# Electric assembly screwdriver with power supply controller

**Who needs it and why**
- Workers who assemble small electrical goods at a bench and drive the same small screws all day. Overtightening strips plastic threads; loose screws come back as repairs.

**What it must do**
- Stop by itself at a set torque, adjustable from 0.08 N m or less to at least 0.5 N m.
- Run free at 500 to 1,000 rpm, adjustable, in both directions.
- Drive 15 screws a minute, each taking up to one second, with a push of up to 50 N straight down.
- Start with less than 8 N wherever the control is pressed, after at least 2 mm of movement, so that a resting finger doesn't start it.
- Change bits without tools, with less than 10 N.
- Report each finished screw to the line's counter, over three wires in screw terminals.

**Limits**
- Tool: up to 210 mm long without bit and cord, 30 to 42 mm across the grip, under 400 g without cord. It survives a 1 m drop.
- Controller: within 230 x 120 x 65 mm with all that sticks out, plugs excepted. It stands on the bench or hangs on a 4 mm wall screw.
- No more than 35 V DC in the hand; the controller's case is earthed.
- Dry indoor use, 10 to 35 °C.

**Must fit**
- Bits with the standard 4 mm winged shank.
- 230 V mains through an IEC 60320 C14 inlet.

**Business**
- 4,000 sets a year, at a factory cost of about 150 euros a set.
- We are a maker of small electrical tools with our own machining and assembly. Regional suppliers offer casting, moulding, pressing, sheet metal, gear cutting, powder metal, heat treatment, springs, plating, painting and electronics.

**Design reasoning**

**What the brief comes down to**

The hard requirement is a shut-off that is true over a range of more than six to one, while a 50 N push leans on the bit. I design for 0.62 N m and 60 N. The rest is packing: motor, gears and clutch must fit a hand.

**1. A straight tool, with the supply on the bench**

The push is straight down, so bit, clutch, gears and motor share one axis. A pistol grip would put the hand beside that axis and tilt the bit. The transformer weighs 880 g, over twice the tool's limit, so it stays in the controller. The tool gets 21 to 25 V DC.

**2. Two planetary stages in one ring**

A bought 24 V brushed motor gives 12,000 rpm, so I need about 20:1.
- One planetary stage with a 12-tooth sun would need a ring of 231 teeth, 115 mm across at module 0.5.
- Two spur pairs of 4.5:1 would each need a 27 mm wheel, 16.5 mm off the pinion's axis.
- Two planetary stages with 12, 15 and 42 teeth give (1 + 42/12)² = 20.25, or 593 rpm. Their pitch circle is only 21 mm.

Both stages run in the same ring gear, which saves a part and a fit. A 25° pressure angle lets 12 teeth be cut without undercut; 20° would need 17. The motor's short peak of 46 N mm gives 46 × 20.25 × 0.81 = 755 N mm at the bit, at 90 % efficiency a stage, which is above the top setting.

**3. A mechanical clutch decides the torque**

Sensing motor current would save the clutch. But the motor gives about 19 N mm per ampere, so 0.08 N m at the bit is only 0.26 A, on top of gear and brush friction that changes with temperature. The rotor's inertia would also go on turning the screw after the current stops.

So two 3.5 mm balls, on a 5.5 mm radius, lie against 45° lobes of a cam. A spring of 7.9 N/mm presses them down. With friction of 0.14 at flank and pocket, torque is 1.63 × force × radius. Fully in, 68 N × 5.5 mm × 1.63 = 610 N mm; one turn out, 5 N gives about 45 N mm. The torque ring moves 8 mm between these on a 1 mm thread and stops when its spring plate meets the nose. A lock nut holds the setting.

**4. The push must bypass the clutch**

If 60 N reached the balls, it would swamp the 5 N of the lowest setting. The spindle therefore bears on the output shaft's tip, a 1 mm face on the axis. Circlip, cam and rear thrust bearing pass the push to the gear case. Drag is 60 N × 0.14 × 0.33 mm = 3 N mm. The ball holder drives the spindle through dogs with 0.5 mm of end gap, so the push doesn't reach it.

**5. The clutch's own lift stops the motor**

The balls lift the pressure plate 1 mm. A guide ring and a 2 mm pilot pin carry this to a microswitch in a flat of the gear case. The button is pressed 1.1 mm and changes over at 0.6 mm, so it switches at half lift. The board latches the signal, brakes the motor and reports to the terminal block. Letting the lever go clears the latch. This logic needs no firmware, which serves the cost aim.

**6. A handle without room for screws**

The gear case is 27 mm across and the grip 34 to 36 mm. Beside the case, at most 5.1 mm is left inside the 1.8 mm wall, too little for a 5.8 mm screw boss. So a threaded coupling ring with a 15° cone draws both shells down on the case in front, and one screw closes them behind the motor. A peg in each shell takes the reaction: 620 N mm on two pegs at about 12 mm is 26 N each. PC-ABS is chosen for the drop.

**7. Starting and bit changing**

A lever lies under the fingers; starting by pushing on the bit would make starting force depend on the work. A sleeve over two 1.5 mm balls holds the bit and frees it when pushed back 3 mm.

**8. A controller of two folded sheets**

A moulded or deep-drawn case would need a large tool, to be paid for by 4,000 sets a year, and a plastic one gives no earthed shell. A punched chassis and a laser-cut cover of 1 mm steel need no dedicated tool. Four screws hold the cover and close the chassis corners too. Paint insulates, so the cover has its own earth lead, and the inlet's earth has a chassis screw to itself. A wire hanger with a 4.8 mm neck slips under tabs in the floor.

**How the pieces are made**
- Shells and lever: injection moulded, with draft and even walls.
- Gear case, motor adapter, rings and nut: turned aluminium, milled or drilled where needed. 
- Cam, ball holder, planets, sun gear and bit sleeve: 16MnCr5, case-hardened, with ground fits.
- Spindle: 42CrMo4, hardened. Output carrier and pinion: the same steel, with no hardening after machining.
- Ring gear: sintered, hardened and ground outside; its straight teeth suit pressing.
- Spindle bush: phosphor bronze, pressed into the steel nose and sized.
- Nose, first carrier, guide ring and spring plate: turned from free-cutting steel.
- Pressure plate: 100Cr6, hardened and ground flat.
- Springs: coiled from spring steel. Control board: FR4, with soldered parts.
- Bought: motor, transformer, switches, connectors, bearings, balls, needle rollers as gear pins, and fasteners.

**Order of assembly**
1. Press the ring gear into the case. Slide in output carrier, planets, first carrier, planets and spacer disc.
2. Fit adapter and pinion to the motor, with the shaft's rear end on an anvil. Mesh it and fit the radial screws.
3. From the front, stack thrust bearing, cam, circlip, holder, balls, second bearing, plate, pilot parts and spindle. Screw in the nose with its bush and push pins.
4. Fit the bit sleeve, then set the shut-off switch.
5. Lay drive, switches, lever and receptacle in one shell and wire them. Close with screw and coupling ring; tighten the receptacle's nut last.
6. Add clutch spring, plate, lock nut, torque ring and bit.
7. Fit out the chassis, wire and earth it, and close the cover.
8. Plug in the tool, run it free and set the regulator's slow end to 500 rpm.

**Check against the brief**
- Torque: met at the low end, about 0.05 N m against 0.08. The top isn't shown: 0.61 N m rests on friction of 0.14, and 0.5 N m needs about 0.09. Friction is to be tested with grease at 10 and 35 °C; if it is lower, the clutch spring must be stiffer.
- Speed: met at the slow end. On 20.5 V the gearing would give 506 rpm before losses, an estimated 490. As motors differ, the regulator's slow end is set to 500 rpm on each running set, at about 21 V: 593 × 21/24 − 16 = 503 rpm. Missed at the fast end, where about 600 rpm is within range, but far short of 1,000. That takes a motor of over 20,000 rpm and a larger transformer; does the buyer need it? Both directions: met, by a slide switch in the motor's leads.
- Duty: 2 A × 24 V is 48 W, over the transformer's 40 VA, but only for one second in four. The rms currents, with the rectifier's peaks, are to be worked out against the ratings of transformer and motor, and the heating of both at 35 °C is to be tested.
- Push: 60 N puts 76 MPa on the shaft's tip and 66 MPa on the circlip's groove, far below the yield of 42CrMo4. With the clutch spring, the rear thrust bearing carries 128 N, to be checked against its rating; to be tested.
- Starting force: met at the lever's tip with 2 N, but 7.2 N at its rear edge is too near the 8 N, before friction and the spring's tolerance; open for the key below.
- Starting movement: missed, with 1.3 mm in the middle and 0.6 mm at the rear edge; the tip's 2.1 mm leaves no room for tolerances. The lever is too short and too close to its pivot. A key guided straight in must replace it, with 2 mm free before it touches the switch. With the switch's 0.6 mm, it starts the tool at 2.6 mm.
- Bit change: met, 4.9 N from the spring against 10 N.
- Counter signal: a three-way terminal block is wired to the board; the signal is to be tested.
- Tool: 187 mm long against 210, met. The grip is 34 to 37 mm across with its ribs, within 30 to 42, met, but about 45 mm over the released lever, missed there. The key must have a flat top, 4 mm lower: 45 − 4 = 41 mm. Its stroke beside the shell's rise behind it, guides that don't jam when one end is pressed and a spring for under 8 N are to be worked out. Mass is an estimated 350 g against 400, to be weighed.
- Drop: to be tested.
- Controller: met, 205 x 107 x 58 mm over hanger, terminals and screw heads, within 230 x 120 x 65. Hanging is to be tested.
- Voltage: met while the regulator works, 25 V at most against 35 V; not shown yet if it fails. Rectified, the transformer's 30 V peaks at 42 V, at mains +10 % at 47 V and unloaded higher still, so a failed regulator alone could pass the limit. Behind it, a thyristor on the board therefore shorts the output above 30 V and blows a fuse of its own ahead of the regulator; the 5 V for the tool's switches is drawn from behind it too. Of the board's soldered parts, only the trimmers are drawn; the ratings of thyristor and fuse are to be worked out. That the thyristor fires and the fuse blows, and neither does so in normal use, is to be tested before release. Earth continuity is to be tested on each unit.
- Bit shank and mains inlet: met, both standard.
- Cost: not shown; the set must be costed against the 150 euros before release. The shared ring gear, folded sheets, brushed motor and board without firmware serve it.

Two more weak spots: there are no seals, only close fits to keep grease in, and nothing stops the torque ring from being screwed right off. The ring needs a removable stop, and the fits a test for leaking grease.

**A lever to redo**

The model that follows has neither the key nor a motor and transformer for 1,000 rpm. The key holds up its release, because a resting finger can start the tool; the missed 1,000 rpm holds it up too, until the buyer has answered.

design.py (build123d, millimetres) builds the pieces and their assembly, and ends with product, the parts list, where each made piece names the folder of its shop programs. Its other words: bodies: what moves as one, the first standing still; joins: how the copies of a body hold; joints: a tree, each at 0 in the pose drawn; flexible: thin and springy; stops: copies that meet at the end of a range; couples: gears, screws, belts and cables; followers: pushed along until they touch; springs: their two ends; cables: drawn only; order: each copy with the way it comes from, and how far; show: about six seconds of the product at work; beside: lies by the product; planet: wheels on a carrier; yearly: how many are made in a year; spec: the ratings, loads, sizes and flows of such a product; aside: pushed off its place meanwhile. Part 1 of 2:

FILE: design.py
"""Lever-start assembly screwdriver with shut-off clutch, and its mains controller."""

from functools import cache
from math import acos, asin, cos, degrees, pi, radians, sin, tan

from build123d import *


# ---- Screwdriver. Round pieces lie along their own z, front face at 0; *_AT is that face's distance behind the torque ring's.
EDGE, THREAD_EDGE = 0.3, 0.7
PITCH, RELIEF, RELIEF_DEPTH = 1, 1.5, 0.75
RING_D, RING_L, RING_WALL, RING_HOLE, RING_EDGE, KNURL_D, KNURL_L = 26, 17, 1.5, 11, 1, 27, 5.5
NUT_L = 3
SETTING = 7  # inward travel of the torque ring: 5 N on the balls and 0.05 N m one turn out, 68 N and 0.62 N m fully in
COUPLING_AT, COUPLING_D, COUPLING_FACE, COUPLING_L, COUPLING_HUB, COUPLING_MOUTH = 31, 36, 31.5, 9.5, 5, 23.5
NOTCH_AT, NOTCH_R, NOTCH_FLOOR = 3.2, 3, 16.7
NECK_D, NECK_L, NECK_TAPER, TAKE_UP = 32, 4.3, 15, 0.3  # the coupling ring's cone draws both shells down on the gear case
NOSE_THREAD, CASE_THREAD = 22, 24  # M22 x 1 and M24 x 1
NOSE_L, POCKET_D, POCKET_L, FLANGE_D, FLANGE_T, FLANGE_FLATS = 32.5, 17.4, 22.5, 26.8, 1.5, 25
BUSH_D, BUSH_L, BUSH_NECK, BUSH_HEAD, BUSH_HEAD_L = 10, 26.5, 11, 12.4, 12.3  # its head keeps seat washer and push pins in
SCALE_FLAT, SCALE_END, TICK_DEPTH = 10.2, 20, 0.2  # torque scale under the nose
PLATE_D, PLATE_T, SPIGOT_D, SPIGOT_L = 20.5, 2, 13, 1.5  # spring plate
SEAT_D, SEAT_HOLE, SEAT_T = 17, 11.3, 1.2
CLUTCH_SPRING = dict(wire=1.8, outer=16.8, active_coils=4, free_length=28.4, fitted_length=27)  # 7.9 N/mm
PIN_D, PIN_HOLE, PUSH_L, PUSH_R, CENTRE_PIN_L = 2, 2.05, 13.8, 7.25, 9.8
PRESSURE_D, PRESSURE_HOLE, PRESSURE_T = 18.2, 11.6, 2
GUIDE_D, GUIDE_BORE, GUIDE_HOLE, GUIDE_FLANGE, GUIDE_L, GUIDE_T = 20, 18.4, 16.8, 22.7, 7.7, 0.8
PILOT_SPRING = dict(wire=0.9, outer=22.2, active_coils=2, free_length=17.3, fitted_length=8.6)  # 3 N, against the switch's 1
PILOT_R, PILOT_L = 10.4, 9.8
FRONT_THRUST, REAR_THRUST, BEARING = (7, 15, 5), (6, 12, 4.5), (6, 13, 5)  # F7-15M, F6-12M, 686: bore, outside, width
BALL_D, BALL_R, BALL_POCKET = 3.5, 5.5, 3.6
CAM_D, CAM_T, CAM_RECESS, CAM_RECESS_L = 16.6, 3.5, 8.8, 1.5
LIFT, TRACK_W, CREST, LOBE_R = 1, 2, 1.5, 1.5  # two ball tracks; their hollow 45 degree ends, rounded at foot and crest, are the lobes
HOLDER_D, HOLDER_T, HOLDER_HUB, DOG_W, DOG_L = 16.6, 2.2, 8.2, 2.9, 2
PLAY, END_PLAY, PRESS = 0.05, 0.1, 0.02
INNER_FIT, JOURNAL_PLAY, PINION_PRESS, SUN_PRESS, BUSH_PRESS = 0.005, 0.03, 0.02, 0.03, 0.05  # the ball bearing is k5 on its shaft, and slides in the H7 of the case

BIT_D, BIT_L, BIT_AT, BIT_NECK, BIT_NECK_L = 4, 44, -34, 3.2, 24  # standard 4 mm winged shank
WING_SPAN, WING_T, WING_L, BIT_BALL = 5.3, 1, 3, 1.5
SPINDLE_AT, SPINDLE_D, SPINDLE_NECK, JOURNAL_D, HEAD_D, HEAD_L, HEAD_PLAY = -4.8, 6.35, 20.4, 8, 11, 2.7, 0.3
SOCKET_L, SOCKET_LEAD, SLOT_W, SLOT_L, HEAD_SLOT, HEAD_SLOT_L, HEAD_SLOT_R = 15.5, 0.4, 1.2, 8, 3.1, 2, 0.5
LOCK_AT, LOCK_HOLE, LOCK_LIP = 3.3, 1.6, 1.3  # a lip keeps each ball out of the empty socket
CLIP_GROOVE, CLIP_T = 5.75, 0.6  # wire ring; the bit's wings pass clear through it
SLEEVE_AT, SLEEVE_D, SLEEVE_L, SLEEVE_BORE, SLEEVE_MOUTH, SLEEVE_MOUTH_L = -5, 10.5, 16, 6.4, 7.2, 1.2
SLEEVE_POCKET, SLEEVE_POCKET_L, SLEEVE_TRAVEL, RAMP = 8.6, 7, 3, 30  # the ramp behind the mouth drives the balls in
SLEEVE_SPRING = dict(wire=0.6, outer=8.1, active_coils=4, free_length=13.5, fitted_length=SLEEVE_POCKET_L + SLEEVE_TRAVEL)

MODULE, PRESSURE_ANGLE, BACKLASH, SUN, PLANET = 0.5, 25, 0.05, 12, 15
ANNULUS, ORBIT = SUN + 2 * PLANET, MODULE * (SUN + PLANET) / 2
STAGE = 1 + ANNULUS / SUN  # 4.5 twice: 12,000 rpm at the motor are 590 at the bit
GEAR_W, GEAR_GAP, GEAR_SEAT, ANNULUS_L, RING_PRESS, RING_LEAD = 4, 0.2, 25, 11.5, 0.06, (0.15, 0.6)
CARRIER_D, CARRIER_T, AXLE_D, AXLE_L, PLANET_BORE, PINION_L, PINION_LEAD = 19, 2.5, 3, 6.5, 3.05, 4.6, 0.15
STUB_D, STUB_L, SQUARE, SQUARE_R, SQUARE_L, SHAFT_L, COLLAR_D, COLLAR_L = 4, 12.6, 4.5, 1, 3.2, 31.2, 7.6, 0.3  # output shaft
TIP_D, TIP_L, TIP_FACE = 2.4, 2.6, 1  # its tip takes the push on the bit on the axis, where it can't drag on the clutch
CIRCLIP_GROOVE, CIRCLIP_T, CIRCLIP_D = 3.8, 0.4, 5.6  # DIN 471 4 x 0.4 hands that push to the cam and its thrust bearing
CENTRE_PIN_SEAT, SUN_SEAT, SUN_BORE = 3.6, 4.5, 2.1
DISC_D, DISC_HOLE, DISC_T = 24.6, 8, 0.5
ADAPTER_T, ADAPTER_BORE, MOTOR_SCREW_R, CASE_SCREW_ANGLE = 5, 6.5, 8.5, 45
MOTOR_HOLE, MOTOR_HEAD, MOTOR_HEAD_L, CASE_SCREW_HOLE, CASE_SCREW_DEPTH = 2.9, 5.5, 2.3, 2.4, 4.8
MOTOR_D, MOTOR_L, MOTOR_SHAFT, MOTOR_TAGS = 24.4, 31, 2.3, 9
CASE_D, CASE_L = 27, 57.5
CASE_FRONT = [(CASE_THREAD, 6), (23, 15.5), (17, 22.5), (REAR_THRUST[1], 26.5), (6.5, 32)]  # bores from the front: diameter, to
CASE_REAR = [(GEAR_SEAT, 40.5), (20.4, 37.5), (BEARING[1], 32.5), (9.5, 32)]  # and from the rear
WAIST, PEG_AT, PEG_HOLE, PEG_FLOOR, SWITCH_SCREW, SWITCH_TAP = (23.5, 36.5), 29.5, 6, 10.5, 1.6, 2.8
MICRO, MICRO_HOLES, MICRO_HOLE_AT, MICRO_TAGS, BUTTON, BUTTON_TRAVEL = (12.8, 5.8, 6.5), 6.5, 5, 5.1, 2.1, 2  # long-stroke microswitch, changing over at 0.6
SHUT_OFF_PRESS = 1.1  # so it opens at half the lift

NOSE_AT = RING_WALL + PLATE_T + SETTING
NUT_TRAVEL = COUPLING_AT - RING_L - NUT_L
NOSE_FLANGE = COUPLING_AT + COUPLING_HUB - NOSE_AT
CASE_AT = NOSE_AT + NOSE_FLANGE + FLANGE_T
SEAT_AT = RING_WALL + PLATE_T + CLUTCH_SPRING["fitted_length"]
PRESSURE_AT = SEAT_AT + SEAT_T + PUSH_L
THRUST_AT = PRESSURE_AT + PRESSURE_T
CAM_AT = THRUST_AT + FRONT_THRUST[2] + BALL_D
HOLDER_L = HOLDER_HUB + HOLDER_T
HOLDER_AT = CAM_AT - LIFT - END_PLAY - HOLDER_L
PILOT_AT = PRESSURE_AT - GUIDE_T + GUIDE_L
SPINDLE_L = NOSE_AT + NOSE_L + HEAD_PLAY + HEAD_L - SPINDLE_AT
RAMP_L = (SLEEVE_MOUTH - SLEEVE_BORE) / 2 / tan(radians(RAMP))
CLIP_AT = SLEEVE_AT + SLEEVE_MOUTH_L + (SLEEVE_MOUTH - CLIP_GROOVE - CLIP_T - CLIP_T / cos(radians(RAMP))) / 2 / tan(radians(RAMP)) - CLIP_T / 2  # the ramp rests on it
SHAFT_AT = SPINDLE_AT + SPINDLE_L - HEAD_SLOT_L
CIRCLIP_AT = CAM_AT - LIFT + CAM_RECESS_L - CIRCLIP_T
ANNULUS_AT = SHAFT_AT + SHAFT_L + COLLAR_L + CARRIER_T
SUN_L = GEAR_W + GEAR_GAP
FIRST_AT = ANNULUS_AT + GEAR_GAP + SUN_L + CARRIER_T + GEAR_GAP
MOTOR_AT = CASE_AT + CASE_L
SHUT_OFF_AT = PILOT_AT + PILOT_L + BUTTON - SHUT_OFF_PRESS
SWITCH_FLAT = PILOT_R - MICRO[1] / 2
TRACK_END = degrees(asin((CREST / 2 + LIFT + TRACK_W / 2) / BALL_R))  # from the middle of a lobe
BALL_ANGLE = TRACK_END - degrees((TRACK_W / 2 - BALL_D / 2 * tan(pi / 8)) / BALL_R) + 0.2  # the balls lie against the lobes

# Handle, in the tool's frame: x to the rear, y to the lever, parted at z = 0. Rows: x, y from, y to, height.
WALL, DRAFT, RIB_DRAFT, RIB_T, HANDLE_END, HANDLE_EDGE = 1.8, 1, 0.6, 1.1, 173, 1.5
HANDLE = [(COUPLING_AT + COUPLING_L, -18, 18, 18), (48, -18, 18, 18), (58, -15.6, 20.4, 17), (139, -15.6, 20.4, 17), (147, -15.6, 24.5, 18), (176, -15.6, 24.5, 18)]
SCOOP, SCOOP_DEPTH = [(0, 0), (139, 0), (143.5, 1), (158, 1), (165, 0), (176, 0)], 3  # flat round the direction switch. Rows: x, share of its depth
CRADLES, CRADLE_END = (54, 86), 9
SEAM_AT, SEAM_T, SEAM_H, SEAM_PLAY, SEAM_FROM, SEAM_TO = 1, 0.95, 1.2, 0.05, 59, (138, 110)  # lips on both sides of the lower shell, in rebates of the upper
GRIP_CENTRE, GRIP_RADII, GRIP_END, GRIP_W, GRIP_H = (75, -13), (2.3, 7, 11.7, 16.4), 112, 2, 0.5
THUMB_RIBS, THUMB_PITCH, THUMB_FROM = (54, 6), 4, 14  # first x and count
DOTS, DOT_D = [(133 + 3.5 * k, 12.3 + 0.4 * k) for k in range(6)], 2
LABEL, LABEL_DEPTH = [(116, -3), (167, -3), (167, 11.8), (146, 11.8), (116, 7)], 0.4
SCREW_AT, SCREW_WELL, SCREW_FLOOR, BOSS_D, BOSS_HOLE = (166.5, -2), 6.2, 4, 5.8, 2.4
SOCKET_Y, SOCKET_D, SOCKET_FLATS, SOCKET_FLANGE, SOCKET_OUT = 12.4, 16, 14.8, 19, 11  # M16 round connector, flange inside and nut outside
SLIDE_AT, SLIDE_FACE, SLIDE_WINDOW, SLIDE_BODY, KNOB = 151, -10, (9.8, 9), (14, 7, 12), (4.6, 6, 8.4)
SLIDE_TRAVEL, SLIDE_TAGS = 2.2, (4, 3)
LEVER_FROM, LEVER_TO, LEVER_W, LEVER_WALL, LEVER_CROWN, LEVER_DIP, LEVER_SWEEP, LEVER_ARCH = 116, 142.5, 19, 1.6, 28, 137, 100, 16
PIVOT, PIVOT_D, PIVOT_L, TONGUE_W, TONGUE_T, LIP_L, LIP_T = (153, 16.5), 3, 14, 8, 3.2, 2.5, 1.5
START_AT, START_TOP, START_GAP, FLOOR_FROM, FLOOR_TOP, SPRING_SEAT = 135, 12.2, 0.4, 116.3, 13.6, 25.6
LEVER_SPRING = dict(wire=0.5, outer=5, active_coils=8, free_length=15, fitted_length=SPRING_SEAT - FLOOR_TOP)
LEVER_SWING = degrees((PIVOT[1] - FLOOR_TOP - 0.07) / (PIVOT[0] - FLOOR_FROM))  # the cap's front wall lands on the floor, over the motor
TOOL = Location((-118, 127.5, COUPLING_D / 2))

# ---- Controller, in its own frame: x from the cover's front edge, z from the chassis' underside.
BOX_L, BOX_W, BOX_H, SHEET, BEND_R, OVERHANG, FOOT_H = 170, 102, 53, 1, 1, 1, 5
SIDE_H, EAR_L, CORNER, WALL_GAP, LAP_GAP = 10, 21, 2.5, 0.4, 0.15  # the cover's screws tie the end walls' ears to the floor's side flanges
COVER_SCREWS, COVER_SCREW_Z, CLEAR_HOLE, PILOT_HOLE = (17, 153), 5.5, 3.4, 2.3
OUTLET_AT, OUTLET_D, OUTLET_L, OUTLET_FLANGE, OUTLET_T, OUTLET_SCREW_R, OUTLET_HOLE = (29.5, 28), 19, 12, 35.5, 2.5, 14, 18
TRIMMERS, TRIMMER_HOLE, TRIMMER_H = (-2.2, -17.4), 7, 7
LAMP_AT, LAMP_D, LAMP_L, LAMP_HOLE = (-40, 27), 8.5, 3, 6.2
BLOCK_AT, BLOCK, BLOCK_PITCH, BARRIER_H, BLOCK_SLOT = (10.5, 43), (41, 15, 8), 8.25, 16, (22, 5)
INLET_AT, INLET_HOLE, ROCKER_AT, ROCKER_HOLE = (-28, 26), (27.5, 32), (25, 17), (19.2, 12.9)  # IEC 60320 C14 inlet
TRANSFORMER_AT, TRANSFORMER_HOLES, STACK, WINDING = 111, 35, 40, 26  # WINDING: its tags, from the middle
EARTHS, COVER_STUD = [(147, -2), (86, -36), (136, 41)], (140, 28)  # chassis screws for inlet, board and cover, and the cover's stud
CLINCH_HOLE, CLINCH_D, STUD_D, LOCK_T, LUG_T = 5.4, 7.9, 4, 0.5, 0.8  # self-clinching M4 nuts and stud
FEET = [(x, y) for x in (24, 146) for y in (-37, 37)]
HOOK_D, HOOK_W, HOOK_NECK, HOOK_SHOULDER, HOOK_TIP, HOOK_R, HOOK_EAR = 2, 20.4, 6.8, -6, -18.5, 2.5, 8
TABS, TAB_W, TAB_L, TAB_ROOT, TAB_DROP = (25, 55), 8, 9.5, 14.5, 3.3  # lanced tabs that hold the hook
DIMPLE_AT, DIMPLE_D, DIMPLE_H = (63.8, 16.5), 2.5, 0.8  # its ears snap over two dimples
BOARD_AT, BOARD, BOARD_HOLES, STANDOFF_H, STANDOFF_D = 3, (76, 88, 1.6), [(x, y) for x in (9, 70) for y in (-39, 39)], 12, 4.2
TRIMMER_PINS = 7.5  # from the board's front edge
PLUGS = {"J1": (70, -12, 2, 3.96), "J2": (21, 25, 6, -2.5), "J3": (28, -37, 2, 2.5), "J4": (70, 22, 3, 2.5), "J5": (70, -30, 1, 0)}  # x and y of pin 1, pins, pitch along y
FRONT, REAR, BOARD_TOP = OVERHANG, BOX_L - OVERHANG, STANDOFF_H + BOARD[2]
BOX = Location((0, 0, FOOT_H))
CORD_D, CORD_TURNS, CORD_LOOP = 5, 3, [(120, 59), (185, 59), (197, 71), (185, 83), (120, 83), (108, 71)]  # the tool cord, coiled behind the controller
CORD_PLUGS, CORD_PLUG_L = [(48, 63, OUTLET_D), (48, 83, SOCKET_D)], 42  # x, y and thread

BASE, CUT = (Align.CENTER, Align.CENTER, Align.MIN), Mode.SUBTRACT


def rod(d, z0, z1, mode=Mode.ADD):
    """A cylinder along z, in the part that is being built."""
    with Locations((0, 0, z0)):
        Cylinder(d / 2, z1 - z0, align=BASE, mode=mode)


def bar(w, d, z0, z1, mode=Mode.ADD):
    with Locations((0, 0, z0)):
        Box(w, d, z1 - z0, align=BASE, mode=mode)


def bevel(part, size, *rims):
    """Chamfers the circular edges (diameter, z)."""
    circles = part.edges().filter_by(GeomType.CIRCLE)
    chamfer([e for e in circles for d, z in rims if abs(e.radius - d / 2) + abs(e.arc_center.Z - z) < 1e-4], size)


def funnel(d0, d1, z0, z1, mode=Mode.ADD):
    with Locations((0, 0, z0)):
        Cone(d0 / 2, d1 / 2, z1 - z0, align=BASE, mode=mode)


def polar(r, angle):
    return r * cos(radians(angle)), r * sin(radians(angle))


def radial(angle, r, z):
    """A place on a cylinder, its z pointing outward."""
    return Rot(0, 0, angle) * Pos(r, 0, z) * Rot(0, 90, 0)


def teeth(count, outer=1, inner=1.25, backlash=BACKLASH):
    """An involute outline with a tooth on +x, reaching so many modules outside and inside its pitch circle."""
    pitch = MODULE * count / 2
    base, tip, root = pitch * cos(radians(PRESSURE_ANGLE)), pitch + outer * MODULE, pitch - inner * MODULE
    roll = lambda r: tan(acos(base / r)) - acos(base / r)
    half = lambda r: degrees((pi * MODULE / 2 - backlash) / 2 / pitch + roll(pitch) - roll(max(r, base)))
    flank = (root, pitch - 0.1 * MODULE, tip)
    with BuildSketch() as outline:
        with BuildLine():
            for a in (360 * k / count for k in range(count)):
                ThreePointArc(*(polar(r, a - half(r)) for r in flank))
                RadiusArc(polar(tip, a - half(tip)), polar(tip, a + half(tip)), -tip)
                ThreePointArc(*(polar(r, a + half(r)) for r in flank))
                RadiusArc(polar(root, a + half(root)), polar(root, a + 360 / count - half(root)), -root)
        make_face()
    return outline.sketch


# ---- Torque setting


def make_torque_ring():
    with BuildPart() as part:
        rod(RING_D, 0, RING_L)
        rod(KNURL_D, RING_L - KNURL_L, RING_L)
        rod(RING_HOLE, 0, RING_WALL, CUT)
        rod(NOSE_THREAD - PITCH, RING_WALL, RING_L, CUT)
        rod(NOSE_THREAD, RING_WALL + RELIEF, RING_L, CUT)
        bevel(part, RING_EDGE, (RING_D, 0))
        bevel(part, EDGE, (KNURL_D, RING_L - KNURL_L), (KNURL_D, RING_L))
    return part.part


def make_lock_nut():
    with BuildPart() as part:
        rod(KNURL_D, 0, NUT_L)
        rod(NOSE_THREAD, 0, NUT_L, CUT)
        bevel(part, EDGE, (KNURL_D, 0), (KNURL_D, NUT_L))
    return part.part


def neck(ahead):
    """The diameter of the shells' cone, so far ahead of the coupling ring's rear face."""
    return NECK_D - 2 * ahead * tan(radians(NECK_TAPER))


def make_coupling_ring():
    floor = COUPLING_HUB - TAKE_UP
    with BuildPart() as part:
        with BuildSketch(Plane.XZ):
            with BuildLine():
                side = Polyline((COUPLING_FACE / 2, 0), (0, 0), (0, COUPLING_L), (COUPLING_D / 2, COUPLING_L), (COUPLING_D / 2, COUPLING_HUB))
                TangentArc(side @ 1, side @ 0, tangent=(0, -1))
            make_face()
        revolve(axis=Axis.Z)
        rod(NOSE_THREAD, 0, COUPLING_HUB, CUT)
        funnel(neck(COUPLING_L - floor), NECK_D, floor, COUPLING_L, CUT)
        bevel(part, (COUPLING_MOUTH - NOSE_THREAD) / 2, (NOSE_THREAD, 0))
        with Locations(*[(0, side * (NOTCH_FLOOR + NOTCH_R), NOTCH_AT) for side in (1, -1)]):
            Cylinder(NOTCH_R, COUPLING_D, rotation=(0, 90, 0), mode=CUT)
    return part.part


TICKS = [RING_L + NUT_L - NOSE_AT + k * PITCH for k in range(-1, SETTING + 1)]  # read at the lock nut's rear face


def make_nose():
    behind = NOSE_FLANGE + FLANGE_T
    with BuildPart() as part:
        rod(NOSE_THREAD, 0, NOSE_FLANGE - RELIEF)
        rod(NOSE_THREAD - 2 * RELIEF_DEPTH, 0, NOSE_FLANGE)
        rod(FLANGE_D, NOSE_FLANGE, behind)
        rod(CASE_THREAD - 2 * RELIEF_DEPTH, behind, NOSE_L)
        rod(CASE_THREAD, behind + RELIEF, NOSE_L)
        rod(POCKET_D, 0, POCKET_L, CUT)
        rod(BUSH_D, 0, NOSE_L, CUT)
        bevel(part, THREAD_EDGE, (NOSE_THREAD, 0), (CASE_THREAD, NOSE_L))
        bevel(part, EDGE, (BUSH_D, NOSE_L))
        with PolarLocations(PUSH_R, 3):
            rod(PIN_HOLE, POCKET_L, NOSE_L, CUT)
        bar(FLANGE_D + 1, FLANGE_FLATS, 0, NOSE_L, Mode.INTERSECT)
        with Locations((0, -SCALE_FLAT - 1)):
            bar(NOSE_THREAD, 2, 0, SCALE_END, CUT)
        with Locations(*[(0, -SCALE_FLAT, z) for z in TICKS]):
            Box(NOSE_THREAD, TICK_DEPTH * 2**0.5, TICK_DEPTH * 2**0.5, rotation=(45, 0, 0), mode=CUT)
    return part.part

def make_spindle_bush():
    seat = BUSH_L - NOSE_L + POCKET_L
    with BuildPart() as part:
        rod(BUSH_HEAD, 0, BUSH_HEAD_L)
        rod(BUSH_NECK, BUSH_HEAD_L, seat)
        rod(BUSH_D + BUSH_PRESS, seat, BUSH_L)
        rod(JOURNAL_D, 0, BUSH_L, CUT)
        bevel(part, EDGE, (BUSH_HEAD, 0), (BUSH_D + BUSH_PRESS, BUSH_L))
    return part.part


def make_spring_plate():
    with BuildPart() as part:
        rod(PLATE_D, 0, PLATE_T)
        rod(SPIGOT_D, PLATE_T, PLATE_T + SPIGOT_L)
        rod(RING_HOLE, 0, PLATE_T + SPIGOT_L, CUT)
    return part.part


def washer(d, hole, t):
    with BuildPart() as part:
        rod(d, 0, t)
        rod(hole, 0, t, CUT)
    return part.part


def make_seat_washer():
    return washer(SEAT_D, SEAT_HOLE, SEAT_T)


def make_spring(sizes):
    return washer(sizes["outer"], sizes["outer"] - 2 * sizes["wire"], sizes["fitted_length"])


# ---- Clutch


def make_pressure_plate():
    return washer(PRESSURE_D, PRESSURE_HOLE, PRESSURE_T)

def make_guide_ring():
    with BuildPart() as part:
        rod(GUIDE_D, 0, GUIDE_L)
        rod(GUIDE_FLANGE, GUIDE_L - GUIDE_T, GUIDE_L)
        rod(GUIDE_HOLE, 0, GUIDE_T, CUT)
        rod(GUIDE_BORE, GUIDE_T, GUIDE_L, CUT)
    return part.part


def make_ball_holder():
    with BuildPart() as part:
        rod(FRONT_THRUST[0] - PLAY, 0, HOLDER_L)
        bar(DOG_W, HOLDER_D, 0, DOG_L, Mode.INTERSECT)
        rod(FRONT_THRUST[0] - PLAY, DOG_L, HOLDER_L)
        rod(HOLDER_D, HOLDER_HUB, HOLDER_L)
        rod(STUB_D, 0, HOLDER_L, CUT)
        with PolarLocations(BALL_R, 2):
            rod(BALL_POCKET, HOLDER_HUB, HOLDER_L, CUT)
    return part.part


def make_cam():
    with BuildPart() as part:
        rod(CAM_D, -LIFT, CAM_T)
        with BuildSketch(Plane.XY.offset(-LIFT)):
            for start in (TRACK_END, 180 + TRACK_END):
                SlotArc(Edge.make_circle(BALL_R, start_angle=start, end_angle=start + 180 - 2 * TRACK_END), TRACK_W + 2 * LIFT)
        extrude(amount=LIFT, taper=45, mode=CUT)
        fillet([edge for flank in part.faces().filter_by(GeomType.CONE) for edge in flank.edges().filter_by(GeomType.CIRCLE)], LOBE_R)
        rod(CAM_RECESS, -LIFT, CAM_RECESS_L - LIFT, CUT)
        with BuildSketch():
            RectangleRounded(SQUARE, SQUARE, SQUARE_R)
        extrude(amount=CAM_T, mode=CUT)
    return part.part


# ---- Bit holder


def make_spindle():
    groove, flare = CLIP_AT - SPINDLE_AT, (SLOT_W / 2 + SOCKET_LEAD) * 2**0.5
    with BuildPart() as part:
        rod(CLIP_GROOVE, 0, SPINDLE_NECK)
        rod(SPINDLE_D, 0, groove)
        rod(SPINDLE_D, groove + CLIP_T + END_PLAY, SPINDLE_NECK)
        rod(JOURNAL_D - JOURNAL_PLAY, SPINDLE_NECK, SPINDLE_L)
        rod(HEAD_D, SPINDLE_L - HEAD_L, SPINDLE_L)
        bevel(part, EDGE, (JOURNAL_D - JOURNAL_PLAY, SPINDLE_NECK))
        rod(BIT_D, 0, SOCKET_L, CUT)
        funnel(BIT_D + 2 * SOCKET_LEAD, BIT_D, 0, SOCKET_LEAD * 3**0.5, CUT)
        bar(SLOT_W, HEAD_D, 0, SLOT_L, CUT)
        Box(flare, HEAD_D, flare, rotation=(0, 45, 0), mode=CUT)
        with BuildSketch(Plane.XZ.shift_origin((0, 0, SPINDLE_L))):
            RectangleRounded(HEAD_SLOT, 2 * HEAD_SLOT_L, HEAD_SLOT_R)
        extrude(amount=HEAD_D, both=True, mode=CUT)
        with Locations(radial(0, 0, LOCK_AT), radial(180, 0, LOCK_AT)):
            rod(LOCK_LIP, 0, SPINDLE_D, CUT)
            rod(LOCK_HOLE, BIT_D / 2, SPINDLE_D, CUT)
    return part.part


def make_bit_sleeve():
    with BuildPart() as part:
        rod(SLEEVE_D, 0, SLEEVE_L)
        rod(SLEEVE_BORE, 0, SLEEVE_L, CUT)
        rod(SLEEVE_MOUTH, 0, SLEEVE_MOUTH_L, CUT)
        funnel(SLEEVE_MOUTH, SLEEVE_BORE, SLEEVE_MOUTH_L, SLEEVE_MOUTH_L + RAMP_L, CUT)
        rod(SLEEVE_POCKET, SLEEVE_L - SLEEVE_POCKET_L, SLEEVE_L, CUT)
        bevel(part, EDGE, (SLEEVE_D, 0))
    return part.part


def make_snap_ring():
    with BuildPart() as part:
        Torus((CLIP_GROOVE + CLIP_T) / 2, CLIP_T / 2, align=BASE)
        with Locations((CLIP_GROOVE / 2, 0)):
            bar(CLIP_GROOVE / 2, 1, 0, CLIP_T, CUT)
    return part.part


def make_bit():
    shank, wings = BIT_D - 0.04, SPINDLE_AT + SLOT_L - BIT_AT
    with BuildPart() as part:
        with BuildSketch(Plane.XZ):
            Polygon((0, 0), (0.4, 0), (BIT_NECK / 2, 2.4), (BIT_NECK / 2, BIT_NECK_L - 1), (shank / 2, BIT_NECK_L), (shank / 2, BIT_L), (0, BIT_L), align=None)
            with Locations(((SLEEVE_BORE - BIT_BALL) / 2 - 0.03, SPINDLE_AT + LOCK_AT - BIT_AT)):
                Circle(BIT_BALL / 2 + 0.05, mode=CUT)
        revolve(axis=Axis.Z)
        bevel(part, EDGE, (shank, BIT_L))
        bar(WING_T, WING_SPAN, wings - WING_L, wings)
        with PolarLocations(0.25 * 2**0.5, 4, 45), Locations(Rot(0, 12, 0) * Rot(0, 0, -45) * Pos(1.5, 1.5)):
            bar(3, 3, -1, 8, CUT)
    return part.part


# ---- Reducer


def make_gear_case():
    with BuildPart() as part:
        rod(CASE_D, 0, CASE_L)
        for d, z in CASE_FRONT:
            rod(d, 0, z, CUT)
        for d, z in CASE_REAR:
            rod(d, z, CASE_L, CUT)
        bevel(part, EDGE, (GEAR_SEAT, CASE_L), (CASE_REAR[2][0], CASE_REAR[1][1]))
        with Locations((SWITCH_FLAT + CASE_D / 2, 0)):
            bar(CASE_D, CASE_D, *WAIST, CUT)
        with Locations((PILOT_R, 0)):
            rod(PIN_HOLE, CASE_FRONT[1][1], WAIST[0], CUT)
        with Locations(radial(0, SWITCH_FLAT, SHUT_OFF_AT + MICRO_HOLE_AT - CASE_AT)), GridLocations(0, MICRO_HOLES, 1, 2):
            rod(SWITCH_SCREW, -SWITCH_TAP, 0, CUT)
            rod(1.25, -SWITCH_TAP - 0.6, 0, CUT)
            funnel(0, 1.25, -SWITCH_TAP - 1, -SWITCH_TAP - 0.6, CUT)
        with Locations(*[radial(a, 0, PEG_AT) for a in (90, -90)]):
            rod(PEG_HOLE, PEG_FLOOR, CASE_D, CUT)
        with Locations(*[radial(a, 0, CASE_L - ADAPTER_T / 2) for a in (CASE_SCREW_ANGLE, -CASE_SCREW_ANGLE)]):
            rod(CASE_SCREW_HOLE, 0, CASE_D, CUT)
    return part.part


def ring_teeth():
    return teeth(ANNULUS, 1.2, 0.85, -BACKLASH)


def make_ring_gear():
    d, (under, lead) = GEAR_SEAT + RING_PRESS, RING_LEAD
    with BuildPart() as part:
        funnel(d - 2 * under, d, 0, lead)
        rod(d, lead, ANNULUS_L)
        extrude(ring_teeth(), ANNULUS_L, mode=CUT)
    return part.part


def make_planet():
    with BuildPart() as part:
        extrude(teeth(PLANET), GEAR_W)
        rod(PLANET_BORE, 0, GEAR_W, CUT)
    return part.part


def make_pinion():
    with BuildPart() as part:
        extrude(teeth(SUN), PINION_L)
        rod(MOTOR_SHAFT - PINION_PRESS, 0, PINION_L, CUT)
        funnel(MOTOR_SHAFT - 2 * PINION_LEAD, MOTOR_SHAFT + 2 * PINION_LEAD, PINION_L - 2 * PINION_LEAD * 3**0.5, PINION_L, CUT)
    return part.part


def make_sun_gear():
    with BuildPart() as part:
        extrude(teeth(SUN), SUN_L)
        rod(SUN_SEAT + SUN_PRESS, SUN_L, SUN_L + CARRIER_T)
        bevel(part, EDGE, (SUN_SEAT + SUN_PRESS, SUN_L + CARRIER_T))
        rod(SUN_BORE, 0, SUN_L + CARRIER_T, CUT)
    return part.part


def make_first_carrier():
    with BuildPart() as part:
        rod(CARRIER_D, 0, CARRIER_T)
        rod(SUN_SEAT, 0, CARRIER_T, CUT)
        with PolarLocations(ORBIT, 3):
            rod(AXLE_D - PRESS, 0, CARRIER_T, CUT)
    return part.part


def make_output_carrier():
    back = SHAFT_L + COLLAR_L + CARRIER_T
    with BuildPart() as part:
        rod(TIP_D, 0, TIP_L)
        rod(CIRCLIP_GROOVE, TIP_L, STUB_L)
        rod(STUB_D - PLAY, TIP_L, CIRCLIP_AT - SHAFT_AT)
        with BuildSketch(Plane.XY.offset(STUB_L)):
            RectangleRounded(SQUARE - END_PLAY, SQUARE - END_PLAY, SQUARE_R)
        extrude(amount=SQUARE_L)
        rod(BEARING[0] - PLAY, STUB_L + SQUARE_L, SHAFT_L)
        rod(BEARING[0] + INNER_FIT, SHAFT_L - BEARING[2], SHAFT_L)
        rod(COLLAR_D, SHAFT_L, back)
        rod(CARRIER_D, back - CARRIER_T, back)
        bevel(part, (TIP_D - TIP_FACE) / 2, (TIP_D, 0))
        bevel(part, EDGE, (STUB_D - PLAY, TIP_L))
        rod(PIN_D, back - CENTRE_PIN_SEAT, back, CUT)
        with PolarLocations(ORBIT, 3):
            rod(AXLE_D - PRESS, back - CARRIER_T, back, CUT)
    return part.part


def make_spacer_disc():
    return washer(DISC_D, DISC_HOLE, DISC_T)


def make_motor_adapter():
    with BuildPart() as part:
        rod(GEAR_SEAT - PLAY, 0, ADAPTER_T)
        rod(ADAPTER_BORE, 0, ADAPTER_T, CUT)
        bevel(part, EDGE, (GEAR_SEAT - PLAY, 0))
        with PolarLocations(MOTOR_SCREW_R, 2, 90):
            rod(MOTOR_HOLE, 0, ADAPTER_T, CUT)
            rod(MOTOR_HEAD, 0, MOTOR_HEAD_L, CUT)
        with Locations(*[radial(a, GEAR_SEAT / 2, ADAPTER_T / 2) for a in (CASE_SCREW_ANGLE, -CASE_SCREW_ANGLE)]):
            rod(2, -CASE_SCREW_DEPTH, 0, CUT)
    return part.part


# ---- Handle


def eased(rows, x):
    """The sizes at x, blended from row to row."""
    a, b = next(pair for pair in zip(rows, rows[1:]) if x <= pair[1][0])
    t = (x - a[0]) / (b[0] - a[0])
    return [u + (v - u) * t * t * (3 - 2 * t) for u, v in zip(a[1:], b[1:])]


def half_oval(x, inset):
    """A section of the handle, leaning in from the parting."""
    (y0, y1, high), (scoop,) = eased(HANDLE, x), eased(SCOOP, x)
    top, lean = (x, (y0 + y1) / 2, high - inset), high * tan(radians(DRAFT))
    sides = (y0 + inset + scoop * SCOOP_DEPTH, lean, 0.72 + 0.4 * scoop), (y1 - inset, -lean, 0.72)
    arcs = [Edge.make_bezier((x, y, 0), (x, y + slant, high - inset), top, weights=[1, fullness, 1]) for y, slant, fullness in sides]
    return Face(Wire([*arcs, Edge.make_line(arcs[0] @ 0, arcs[1] @ 0)]))


@cache
def handle_form(inset=0.0):
    """The smooth upper half of the handle, so far under its skin."""
    stations = sorted({row[0] for row in HANDLE + SCOOP[1:]})
    with BuildPart() as form:
        for a, b in zip(stations, stations[1:]):
            steps = 1 if all(eased(rows, a) == eased(rows, b) for rows in (HANDLE, SCOOP)) else 4
            loft([half_oval(a + (b - a) * k / steps, inset) for k in range(steps + 1)])
        split(bisect_by=Plane((HANDLE_END - inset, 0, 0), z_dir=(-1, 0, -tan(radians(DRAFT)))))
    return form.part


def upright(outline, z0=0.0, draft=RIB_DRAFT, z1=20.0):
    """A rib or boss on a plan outline, widening toward the shell's roof."""
    with BuildPart() as rib:
        with BuildSketch(Plane.XY.offset(z0)):
            add(outline)
        extrude(amount=z1 - z0, taper=-draft)
    return rib.part


def span(x0, x1, y0, y1):
    with BuildSketch() as outline:
        with Locations(((x0 + x1) / 2, (y0 + y1) / 2)):
            Rectangle(x1 - x0, y1 - y0)
    return outline.sketch


def disc(at, d, hole=0.0):
    with BuildSketch() as outline:
        with Locations(at):
            Circle(d / 2)
            if hole:
                Circle(hole / 2, mode=CUT)
    return outline.sketch


def along_x(d, x0, x1, y=0.0):
    return Solid.make_cylinder(d / 2, x1 - x0, Plane((x0, y, 0), z_dir=(1, 0, 0), x_dir=(0, 0, -1)))


def lips(play=0.0):
    """The plan of the lower shell's lips; with play, of their rebates in the upper shell."""
    _, near, far, _ = HANDLE[2]
    out, inside = SEAM_AT - play, SEAM_AT + SEAM_T + 4 * play
    return [span(SEAM_FROM - 4 * play, to + 4 * play, *side) for side, to in zip(((near + out, near + inside), (far - inside, far - out)), SEAM_TO)]


def seam(play=0.0):
    """The lips and the spigot of the screw boss, or their seats."""
    return [upright(outline, 0, -DRAFT, SEAM_H + 4 * play) for outline in (*lips(play), disc(SCREW_AT, BOSS_D + 2 * play, 0 if play else BOSS_HOLE))]


@cache
def shell_skin(upper):
    """The solid outside of a shell, with grip ribs, label recess and screw well."""
    cx, cy = GRIP_CENTRE
    with BuildPart() as pattern:
        with BuildSketch():
            for r in GRIP_RADII:
                with BuildLine():
                    FilletPolyline((GRIP_END, cy + r), (cx - r, cy + r), (cx - r, -22), radius=r)
                    offset(amount=GRIP_W / 2)
                make_face()
            with Locations(*[(THUMB_RIBS[0] + THUMB_PITCH * k, THUMB_FROM + 6) for k in range(THUMB_RIBS[1])]):
                SlotOverall(12, GRIP_W, rotation=90)
            with Locations(*DOTS):
                Circle(DOT_D / 2)
        extrude(amount=20)
        add(handle_form(-GRIP_H), mode=Mode.INTERSECT)
    with BuildPart() as label:
        with BuildSketch() as outline:
            Polygon(*LABEL, align=None)
            with Locations(SCREW_AT):
                Circle(SCREW_WELL / 2 + 2.5, mode=CUT)
            fillet(outline.vertices().filter_by_position(Axis.X, 0, 150), 3)
            fillet(outline.vertices().filter_by_position(Axis.X, 150, 200), 1)
        extrude(amount=20)
        add(handle_form(LABEL_DEPTH), mode=CUT)
    with BuildPart() as skin:
        add(handle_form())
        fillet(skin.faces().sort_by(Axis.X)[-1].edges().filter_by_position(Axis.Z, 1, 20), HANDLE_EDGE)
        add(pattern.part)
        add(label.part, mode=CUT)
        split(bisect_by=Plane((HANDLE[0][0] + TAKE_UP, 0, 0), z_dir=(1, 0, -tan(radians(RIB_DRAFT)))))
        add(Solid.make_cone(neck(NECK_L) / 2, neck(-1) / 2, NECK_L + 1, Plane((HANDLE[0][0] - NECK_L, 0, 0), z_dir=(1, 0, 0), x_dir=(0, 0, -1))))
        split(bisect_by=Plane.XY)
        if upper:
            add(upright(disc(SCREW_AT, SCREW_WELL), SCREW_FLOOR), mode=CUT)
    return skin.part

@cache
def shell_room(upper):
    """The room in a shell, round its ribs and bosses, and the openings on the parting."""
    (sx, sy), (body_l, body_d, body_h) = SCREW_AT, SLIDE_BODY
    back, lip = SLIDE_FACE + body_d + 0.15, LEVER_FROM - LIP_L
    posts = [(START_AT + way * MICRO_HOLES / 2, START_TOP - MICRO_HOLE_AT) for way in (1, -1)]
    with BuildPart() as room:
        add(handle_form(WALL))
        split(bisect_by=Plane((HANDLE[0][0] + TAKE_UP + WALL, 0, 0), z_dir=(1, 0, -tan(radians(DRAFT)))))
        # cradles and peg for the gear case
        add([upright(span(x, x + RIB_T, -20, CRADLE_END)) for x in CRADLES], mode=CUT)
        add(along_x(CASE_D, HANDLE[0][0] - NECK_L - 1, MOTOR_AT))
        add(upright(disc((CASE_AT + PEG_AT, 0), PEG_HOLE - 0.1, PEG_HOLE - 2.5), PEG_FLOOR + 0.5), mode=CUT)
        # floor and stop of the lever, its pivot boss, and the start switch's pegs
        add(upright(span(FLOOR_FROM, LEVER_TO - 1, FLOOR_TOP - RIB_T, FLOOR_TOP)), mode=CUT)
        add(upright(span(lip - 1.5, LEVER_FROM, PIVOT[1] + LIP_T, 25)), mode=CUT)
        add(upright(disc(PIVOT, 2 * PIVOT_D, PIVOT_D + 0.3), TONGUE_W / 2 + 0.2), mode=CUT)
        add([upright(disc(at, 2.4), MICRO[1] / 2 + 0.1) for at in posts], mode=CUT)
        add([upright(disc(at, PIN_D - 0.1), 0.3, 0, MICRO[1]) for at in posts], mode=CUT)
        add(upright(span(START_AT - 1.8, START_AT + 1.8, START_TOP - 1, FLOOR_TOP + 1), 0, -DRAFT, 1.7))
        add(upright(span(LEVER_FROM - 0.8, LEVER_TO + 0.6, FLOOR_TOP + 0.2, 26), 0, -3 * DRAFT, LEVER_W / 2 + 0.3))
        # pocket of the direction switch
        for way in (1, -1):
            end = SLIDE_AT + way * (body_l / 2 + 0.2)
            add(upright(span(*sorted((end, end + way * RIB_T)), -20, back + RIB_T)), mode=CUT)
            add(upright(span(*sorted((end - way * 2, end + way * RIB_T / 2)), back, back + RIB_T)), mode=CUT)
        add(upright(span(SLIDE_AT - RIB_T / 2, SLIDE_AT + RIB_T / 2, -20, back), body_h / 2 + 0.1), mode=CUT)
        add(upright(span(SLIDE_AT - SLIDE_WINDOW[0] / 2, SLIDE_AT + SLIDE_WINDOW[0] / 2, -20, back - 1), 0, -DRAFT, SLIDE_WINDOW[1] / 2))
        # screw boss and receptacle
        boss, web = (SCREW_WELL + 2.4, SCREW_WELL + 2) if upper else (BOSS_D, RIB_T)
        add([upright(disc(SCREW_AT, boss)), upright(span(sx, HANDLE_END, sy - web / 2, sy + web / 2))], mode=CUT)
        add(upright(disc(SCREW_AT, 3.2), 0, 0, SCREW_FLOOR) if upper else upright(disc(SCREW_AT, BOSS_HOLE), 0, -RIB_DRAFT, 14))
        add(along_x(SOCKET_D + 0.2, HANDLE_END - 3, HANDLE_END + 1, SOCKET_Y).split(Plane.XY.offset(SOCKET_FLATS / 2 + 0.1), Keep.BOTTOM))
        if upper:
            add(seam(SEAM_PLAY))
        else:
            add([upright(outline, z1=4) for outline in lips()], mode=CUT)
        split(bisect_by=Plane.XY)
    return room.part


def make_upper_shell():
    with BuildPart() as part:
        add(shell_skin(True))
        add(shell_room(True), mode=CUT)
    return part.part


def make_lower_shell():
    with BuildPart() as part:
        add(shell_skin(False))
        add(shell_room(False), mode=CUT)
        mirror(about=Plane.XY, mode=Mode.REPLACE)
        add(seam())
    return part.part

@cache
def lever_form(inset=0.0):
    """The lever's cap, so far under its skin; its pivot is the y axis and its open side lies on z = 0."""
    sweep_axis = Axis((LEVER_DIP - PIVOT[0], 0, LEVER_CROWN - PIVOT[1] + LEVER_SWEEP), (0, 1, 0))
    with BuildPart() as form:
        with BuildSketch():
            with Locations(((LEVER_FROM + LEVER_TO) / 2 - PIVOT[0], 0)):
                RectangleRounded(LEVER_TO - LEVER_FROM - 2 * inset, LEVER_W - 2 * inset, 4 - inset)
        extrude(amount=16, taper=1.5 * DRAFT)
        with BuildSketch(Plane(sweep_axis.position)):
            with Locations(Pos(LEVER_SWEEP + LEVER_ARCH, 0)):
                Circle(LEVER_ARCH - inset)
        revolve(axis=sweep_axis, revolution_arc=180, mode=Mode.INTERSECT)
        fillet(form.faces().sort_by(Axis.Z)[-1].edges(), 2.5 - inset)
    return form.part


def make_lever():
    post, seat = START_AT - PIVOT[0], SPRING_SEAT - PIVOT[1]
    with BuildPart() as part:
        add(lever_form())
        add(lever_form(LEVER_WALL), mode=CUT)
        # lip, tongue, trunnions, spring seat and switch post
        with Locations((LEVER_FROM - PIVOT[0] - LIP_L / 2 + 0.5, 0)):
            bar(LIP_L + 1, 5, 0, LIP_T)
        with Locations(((LEVER_TO - PIVOT[0] - 1) / 2, 0)):
            bar(PIVOT[0] - LEVER_TO + 1, TONGUE_W, 0, TONGUE_T)
        Cylinder(PIVOT_D / 2, PIVOT_L, rotation=(90, 0, 0))
        with Locations((post, 0)):
            rod(LEVER_SPRING["outer"] + 0.5, seat, seat + 1.2)
        with BuildSketch(Plane.XY.offset(seat)):
            with Locations((post, 0)):
                Circle(1.3)
        extrude(amount=START_TOP + BUTTON + START_GAP - SPRING_SEAT, taper=DRAFT)
    return part.part


# ---- Controller


def channel(width, height):
    """The section of a sheet bent up on both sides."""
    with BuildSketch() as section:
        with Locations((0, height)):
            RectangleRounded(width, 2 * height, BEND_R + SHEET)
            RectangleRounded(width - 2 * SHEET, 2 * (height - SHEET), BEND_R, mode=CUT)
        split(bisect_by=Plane.XZ.offset(-height))
    return section.sketch


CHASSIS_W, WALL_H = BOX_W - 2 * (SHEET + LAP_GAP), BOX_H - SHEET - WALL_GAP
FLOOR_W = CHASSIS_W - 2 * (SHEET + LAP_GAP)
OUTLET_SCREWS = [(OUTLET_AT[0] + y, OUTLET_AT[1] + z) for y, z in (polar(OUTLET_SCREW_R, a) for a in (90, 210, 330))]
BLOCK_SCREWS = [(BLOCK_AT[0] + way * 2 * BLOCK_PITCH, BLOCK_AT[1]) for way in (1, -1)]
FRONT_HOLES = [(OUTLET_AT, OUTLET_HOLE), (LAMP_AT, LAMP_HOLE), *[(at, PILOT_HOLE) for at in OUTLET_SCREWS], *[((y, BOARD_TOP + TRIMMER_H), TRIMMER_HOLE) for y in TRIMMERS]]
REAR_WINDOWS = [(INLET_AT, INLET_HOLE), (ROCKER_AT, ROCKER_HOLE), (BLOCK_AT, BLOCK_SLOT)]
CLINCHED = [(TRANSFORMER_AT, TRANSFORMER_HOLES), (TRANSFORMER_AT, -TRANSFORMER_HOLES), *EARTHS]
STANDOFFS = [(BOARD_AT + x, y) for x, y in BOARD_HOLES]
STUD_AT = Pos(COVER_STUD[0], BOX_W / 2, COVER_STUD[1]) * Rot(90, 0, 180)
DIMPLES = [(DIMPLE_AT[0], way * DIMPLE_AT[1]) for way in (1, -1)]


def make_chassis():
    lean = SHEET / 2 * tan(pi / 8)
    with BuildPart() as part:
        with BuildSketch(Plane.XZ.shift_origin((BOX_L / 2, 0, 0))):
            add(channel(REAR - FRONT, WALL_H))
        extrude(amount=FLOOR_W / 2 - CORNER, both=True)
        with BuildSketch(Plane.XY.offset(CORNER)):
            with Locations(Pos(FRONT, 0) * Rot(0, 0, -90), Pos(REAR, 0) * Rot(0, 0, 90)):
                add(channel(CHASSIS_W, EAR_L))
        extrude(amount=WALL_H - CORNER)
        with Locations(*[(x, 0, COVER_SCREW_Z) for x in COVER_SCREWS]):
            Cylinder(CLEAR_HOLE / 2, BOX_W, rotation=(90, 0, 0), mode=CUT)
        with BuildSketch(Plane.YZ.offset(FRONT + CORNER)):
            add(channel(FLOOR_W, SIDE_H))
        extrude(amount=REAR - FRONT - 2 * CORNER)
        with BuildSketch(Plane.YZ.offset(FRONT)):
            for at, d in FRONT_HOLES:
                add(disc(at, d))
        extrude(amount=SHEET, mode=CUT)
        with BuildSketch(Plane.YZ.offset(REAR)):
            for at, size in REAR_WINDOWS:
                with Locations(at):
                    Rectangle(*size)
            with Locations(*BLOCK_SCREWS):
                Circle(PILOT_HOLE / 2)
        extrude(amount=-SHEET, mode=CUT)
        with Locations(*[(x, 0, COVER_SCREW_Z) for x in COVER_SCREWS]):
            Cylinder(PILOT_HOLE / 2, BOX_W, rotation=(90, 0, 0), mode=CUT)
        with Locations(*STANDOFFS):
            rod(STANDOFF_D, 0, SHEET, CUT)
        with Locations(*CLINCHED):
            rod(CLINCH_HOLE, 0, SHEET, CUT)
        for z, mode in ((0, Mode.ADD), (SHEET, CUT)):
            with Locations(*[(*at, z - DIMPLE_H) for at in DIMPLES]):
                Cone(DIMPLE_D / 2, DIMPLE_D / 2 + DIMPLE_H, DIMPLE_H, align=BASE, mode=mode)
        with Locations(*[(x, way * (TAB_ROOT - TAB_L / 2)) for x in TABS for way in (1, -1)]):
            bar(TAB_W, TAB_L, 0, SHEET, CUT)
        with BuildSketch(*[Plane.YZ.offset(x) for x in TABS]):
            foot, tip = TAB_ROOT - TAB_DROP, TAB_ROOT - TAB_L + TAB_DROP * (2**0.5 - 1)
            Polygon((TAB_ROOT + 1, 0), (TAB_ROOT + 1, SHEET), (TAB_ROOT - lean, SHEET), (foot - lean, SHEET - TAB_DROP), (tip, SHEET - TAB_DROP), (tip, -TAB_DROP), (foot + lean, -TAB_DROP), (TAB_ROOT + lean, 0), align=None)
            mirror(about=Plane.YZ)
        extrude(amount=TAB_W / 2, both=True)
    return part.part


def make_cover():
    with BuildPart() as part:
        with BuildSketch(Plane.YZ.shift_origin((0, 0, BOX_H))):
            add(channel(BOX_W, BOX_H), rotation=180)
        extrude(amount=BOX_L)
        with Locations(*[(x, 0, COVER_SCREW_Z) for x in COVER_SCREWS]):
            Cylinder(CLEAR_HOLE / 2, BOX_W, rotation=(90, 0, 0), mode=CUT)
        with Locations(STUD_AT):
            rod(STUD_D, 0, SHEET, CUT)
    return part.part


HOOK_BACK, HOOK_SLOPE = TABS[1] + TAB_W / 2 + HOOK_D, 60
HOOK_SIDE = [(HOOK_BACK, HOOK_W / 2 + HOOK_EAR), (HOOK_BACK, HOOK_W / 2), (HOOK_SHOULDER, HOOK_W / 2),
             (HOOK_SHOULDER - (HOOK_W - HOOK_NECK) / 2 / tan(radians(HOOK_SLOPE)), HOOK_NECK / 2), (HOOK_TIP + HOOK_NECK / 2, HOOK_NECK / 2)]


def make_hook():
    with BuildPart() as part:
        with BuildLine():
            side = FilletPolyline(*HOOK_SIDE, radius=HOOK_R)
            JernArc(side @ 1, side % 1, HOOK_NECK / 2, 180)
            FilletPolyline(*[(x, -y) for x, y in HOOK_SIDE], radius=HOOK_R)
        with BuildSketch(Plane(side @ 0, z_dir=side % 0)):
            Circle(HOOK_D / 2)
        sweep()
    return part.part


def make_board():
    with BuildPart() as part:
        with Locations((BOARD[0] / 2, 0)):
            bar(BOARD[0], BOARD[1], 0, BOARD[2])
        with Locations(*BOARD_HOLES):
            rod(3.2, 0, BOARD[2], CUT)
    return part.part


# ---- Bought parts. Panel parts have the panel's face at z = 0 and their body below it.


def make_pin(d, length):
    with BuildPart() as part:
        rod(d, 0, length)
        bevel(part, d / 10, (d, 0), (d, length))
    return part.part


def make_ball(d):
    with BuildPart() as part:
        Sphere(d / 2)
    return part.part


def make_screw(d, length, head_d, head_h):
    with BuildPart() as part:
        rod(head_d, 0, head_h)
        fillet(part.edges().group_by(Axis.Z)[-1], head_h / 2)
        rod(d, -length, 0)
        with PolarLocations(0, 2, angular_range=180):
            bar(head_d / 2, d / 5, head_h / 2, head_h, CUT)
    return part.part


def make_nut(flats, d, height):
    with BuildPart() as part:
        with BuildSketch():
            RegularPolygon(flats / 2, 6, major_radius=False)
            Circle(d / 2, mode=CUT)
        extrude(amount=height)
    return part.part


def make_circlip():
    with BuildPart() as part:
        rod(CIRCLIP_D, 0, CIRCLIP_T)
        with Locations((3, 0)):
            bar(2, 3.4, 0, CIRCLIP_T)
            bar(4, 0.4, 0, CIRCLIP_T, CUT)
            with GridLocations(0, 1.9, 1, 2):
                rod(1, 0, CIRCLIP_T, CUT)
        rod(CIRCLIP_GROOVE, 0, CIRCLIP_T, CUT)
    return part.part


def make_clinch_nut():
    with BuildPart() as part:
        rod(CLINCH_D, 0, 2)
        rod(CLINCH_HOLE, -0.9, 0)
        rod(STUD_D, -0.9, 2, CUT)
    return part.part


def make_foot():
    with BuildPart() as part:
        Cone(5, 6, FOOT_H, align=(Align.CENTER, Align.CENTER, Align.MAX))
    return part.part


def make_lug(hole, t):
    with BuildPart() as part:
        rod(2 * hole, 0, t)
        with Locations((1.6 * hole, 0)):
            bar(2 * hole, 0.8 * hole, 0, t)
        with Locations((2.1 * hole, 0)):
            bar(hole, 0.8 * hole, 0, 0.6 * hole)
        rod(hole, 0, t, CUT)
    return part.part


def make_motor():
    with BuildPart() as part:
        rod(MOTOR_D, 0, MOTOR_L)
        rod(ADAPTER_BORE - PLAY, -1.7, MOTOR_L + 2)
        rod(MOTOR_SHAFT + PLAY, -1.7, MOTOR_L + 2, CUT)
        with PolarLocations(MOTOR_SCREW_R, 2, 90):
            rod(2.5, 0, 4.5, CUT)
        with PolarLocations(MOTOR_TAGS, 2, 90):
            bar(0.5, 2.5, MOTOR_L, MOTOR_L + 4)
    return part.part


def make_microswitch():
    with BuildPart() as part:
        bar(*MICRO[:2], -MICRO[2], 0)
        rod(1.7, -1 - BUTTON_TRAVEL, 0, CUT)
        with Locations(*[(way * MICRO_HOLES / 2, 0, -MICRO_HOLE_AT) for way in (1, -1)]):
            Cylinder(PIN_D / 2, MICRO[1], rotation=(90, 0, 0), mode=CUT)
        with GridLocations(MICRO_TAGS, 0, 3, 1):
            bar(0.5, 1.8, -MICRO[2] - 3.5, -MICRO[2])
    return part.part


def make_slide_switch():
    length, depth, height = SLIDE_BODY
    with BuildPart() as part:
        bar(length, height, -depth, 0)
        bar(KNOB[0] + 2 * SLIDE_TRAVEL, KNOB[2] + END_PLAY, -2, 0, CUT)
        with GridLocations(SLIDE_TAGS[0], 2 * SLIDE_TAGS[1], 3, 2):
            bar(0.5, 1.8, -depth - 3, -depth)
    return part.part


def make_knob():
    with BuildPart() as part:
        bar(KNOB[0], KNOB[2], -2, KNOB[1])
        fillet(part.edges().group_by(Axis.Z)[-1].filter_by(Axis.Y), 1)
    return part.part


CONTACTS = [polar(4.5, 30 + 60 * k) for k in range(6)]


def contacts(d, floor, length, tail):
    """The mouth, key and pins of a round connector, in the part that is being built."""
    rod(d - 3, floor, length, CUT)
    with Locations((0, 1.8 - d / 2)):
        bar(2, 1.6, floor, length - 1)
    with Locations(*CONTACTS):
        rod(d / 8, -tail - 4, length - 1.5)


def make_tool_receptacle():
    with BuildPart() as part:
        rod(SOCKET_D, -4, SOCKET_OUT)
        bar(SOCKET_D + 1, SOCKET_FLATS, -4, SOCKET_OUT, Mode.INTERSECT)
        rod(SOCKET_FLANGE, -1.5, 0)
        contacts(SOCKET_D, 4, SOCKET_OUT, 4)
    return part.part
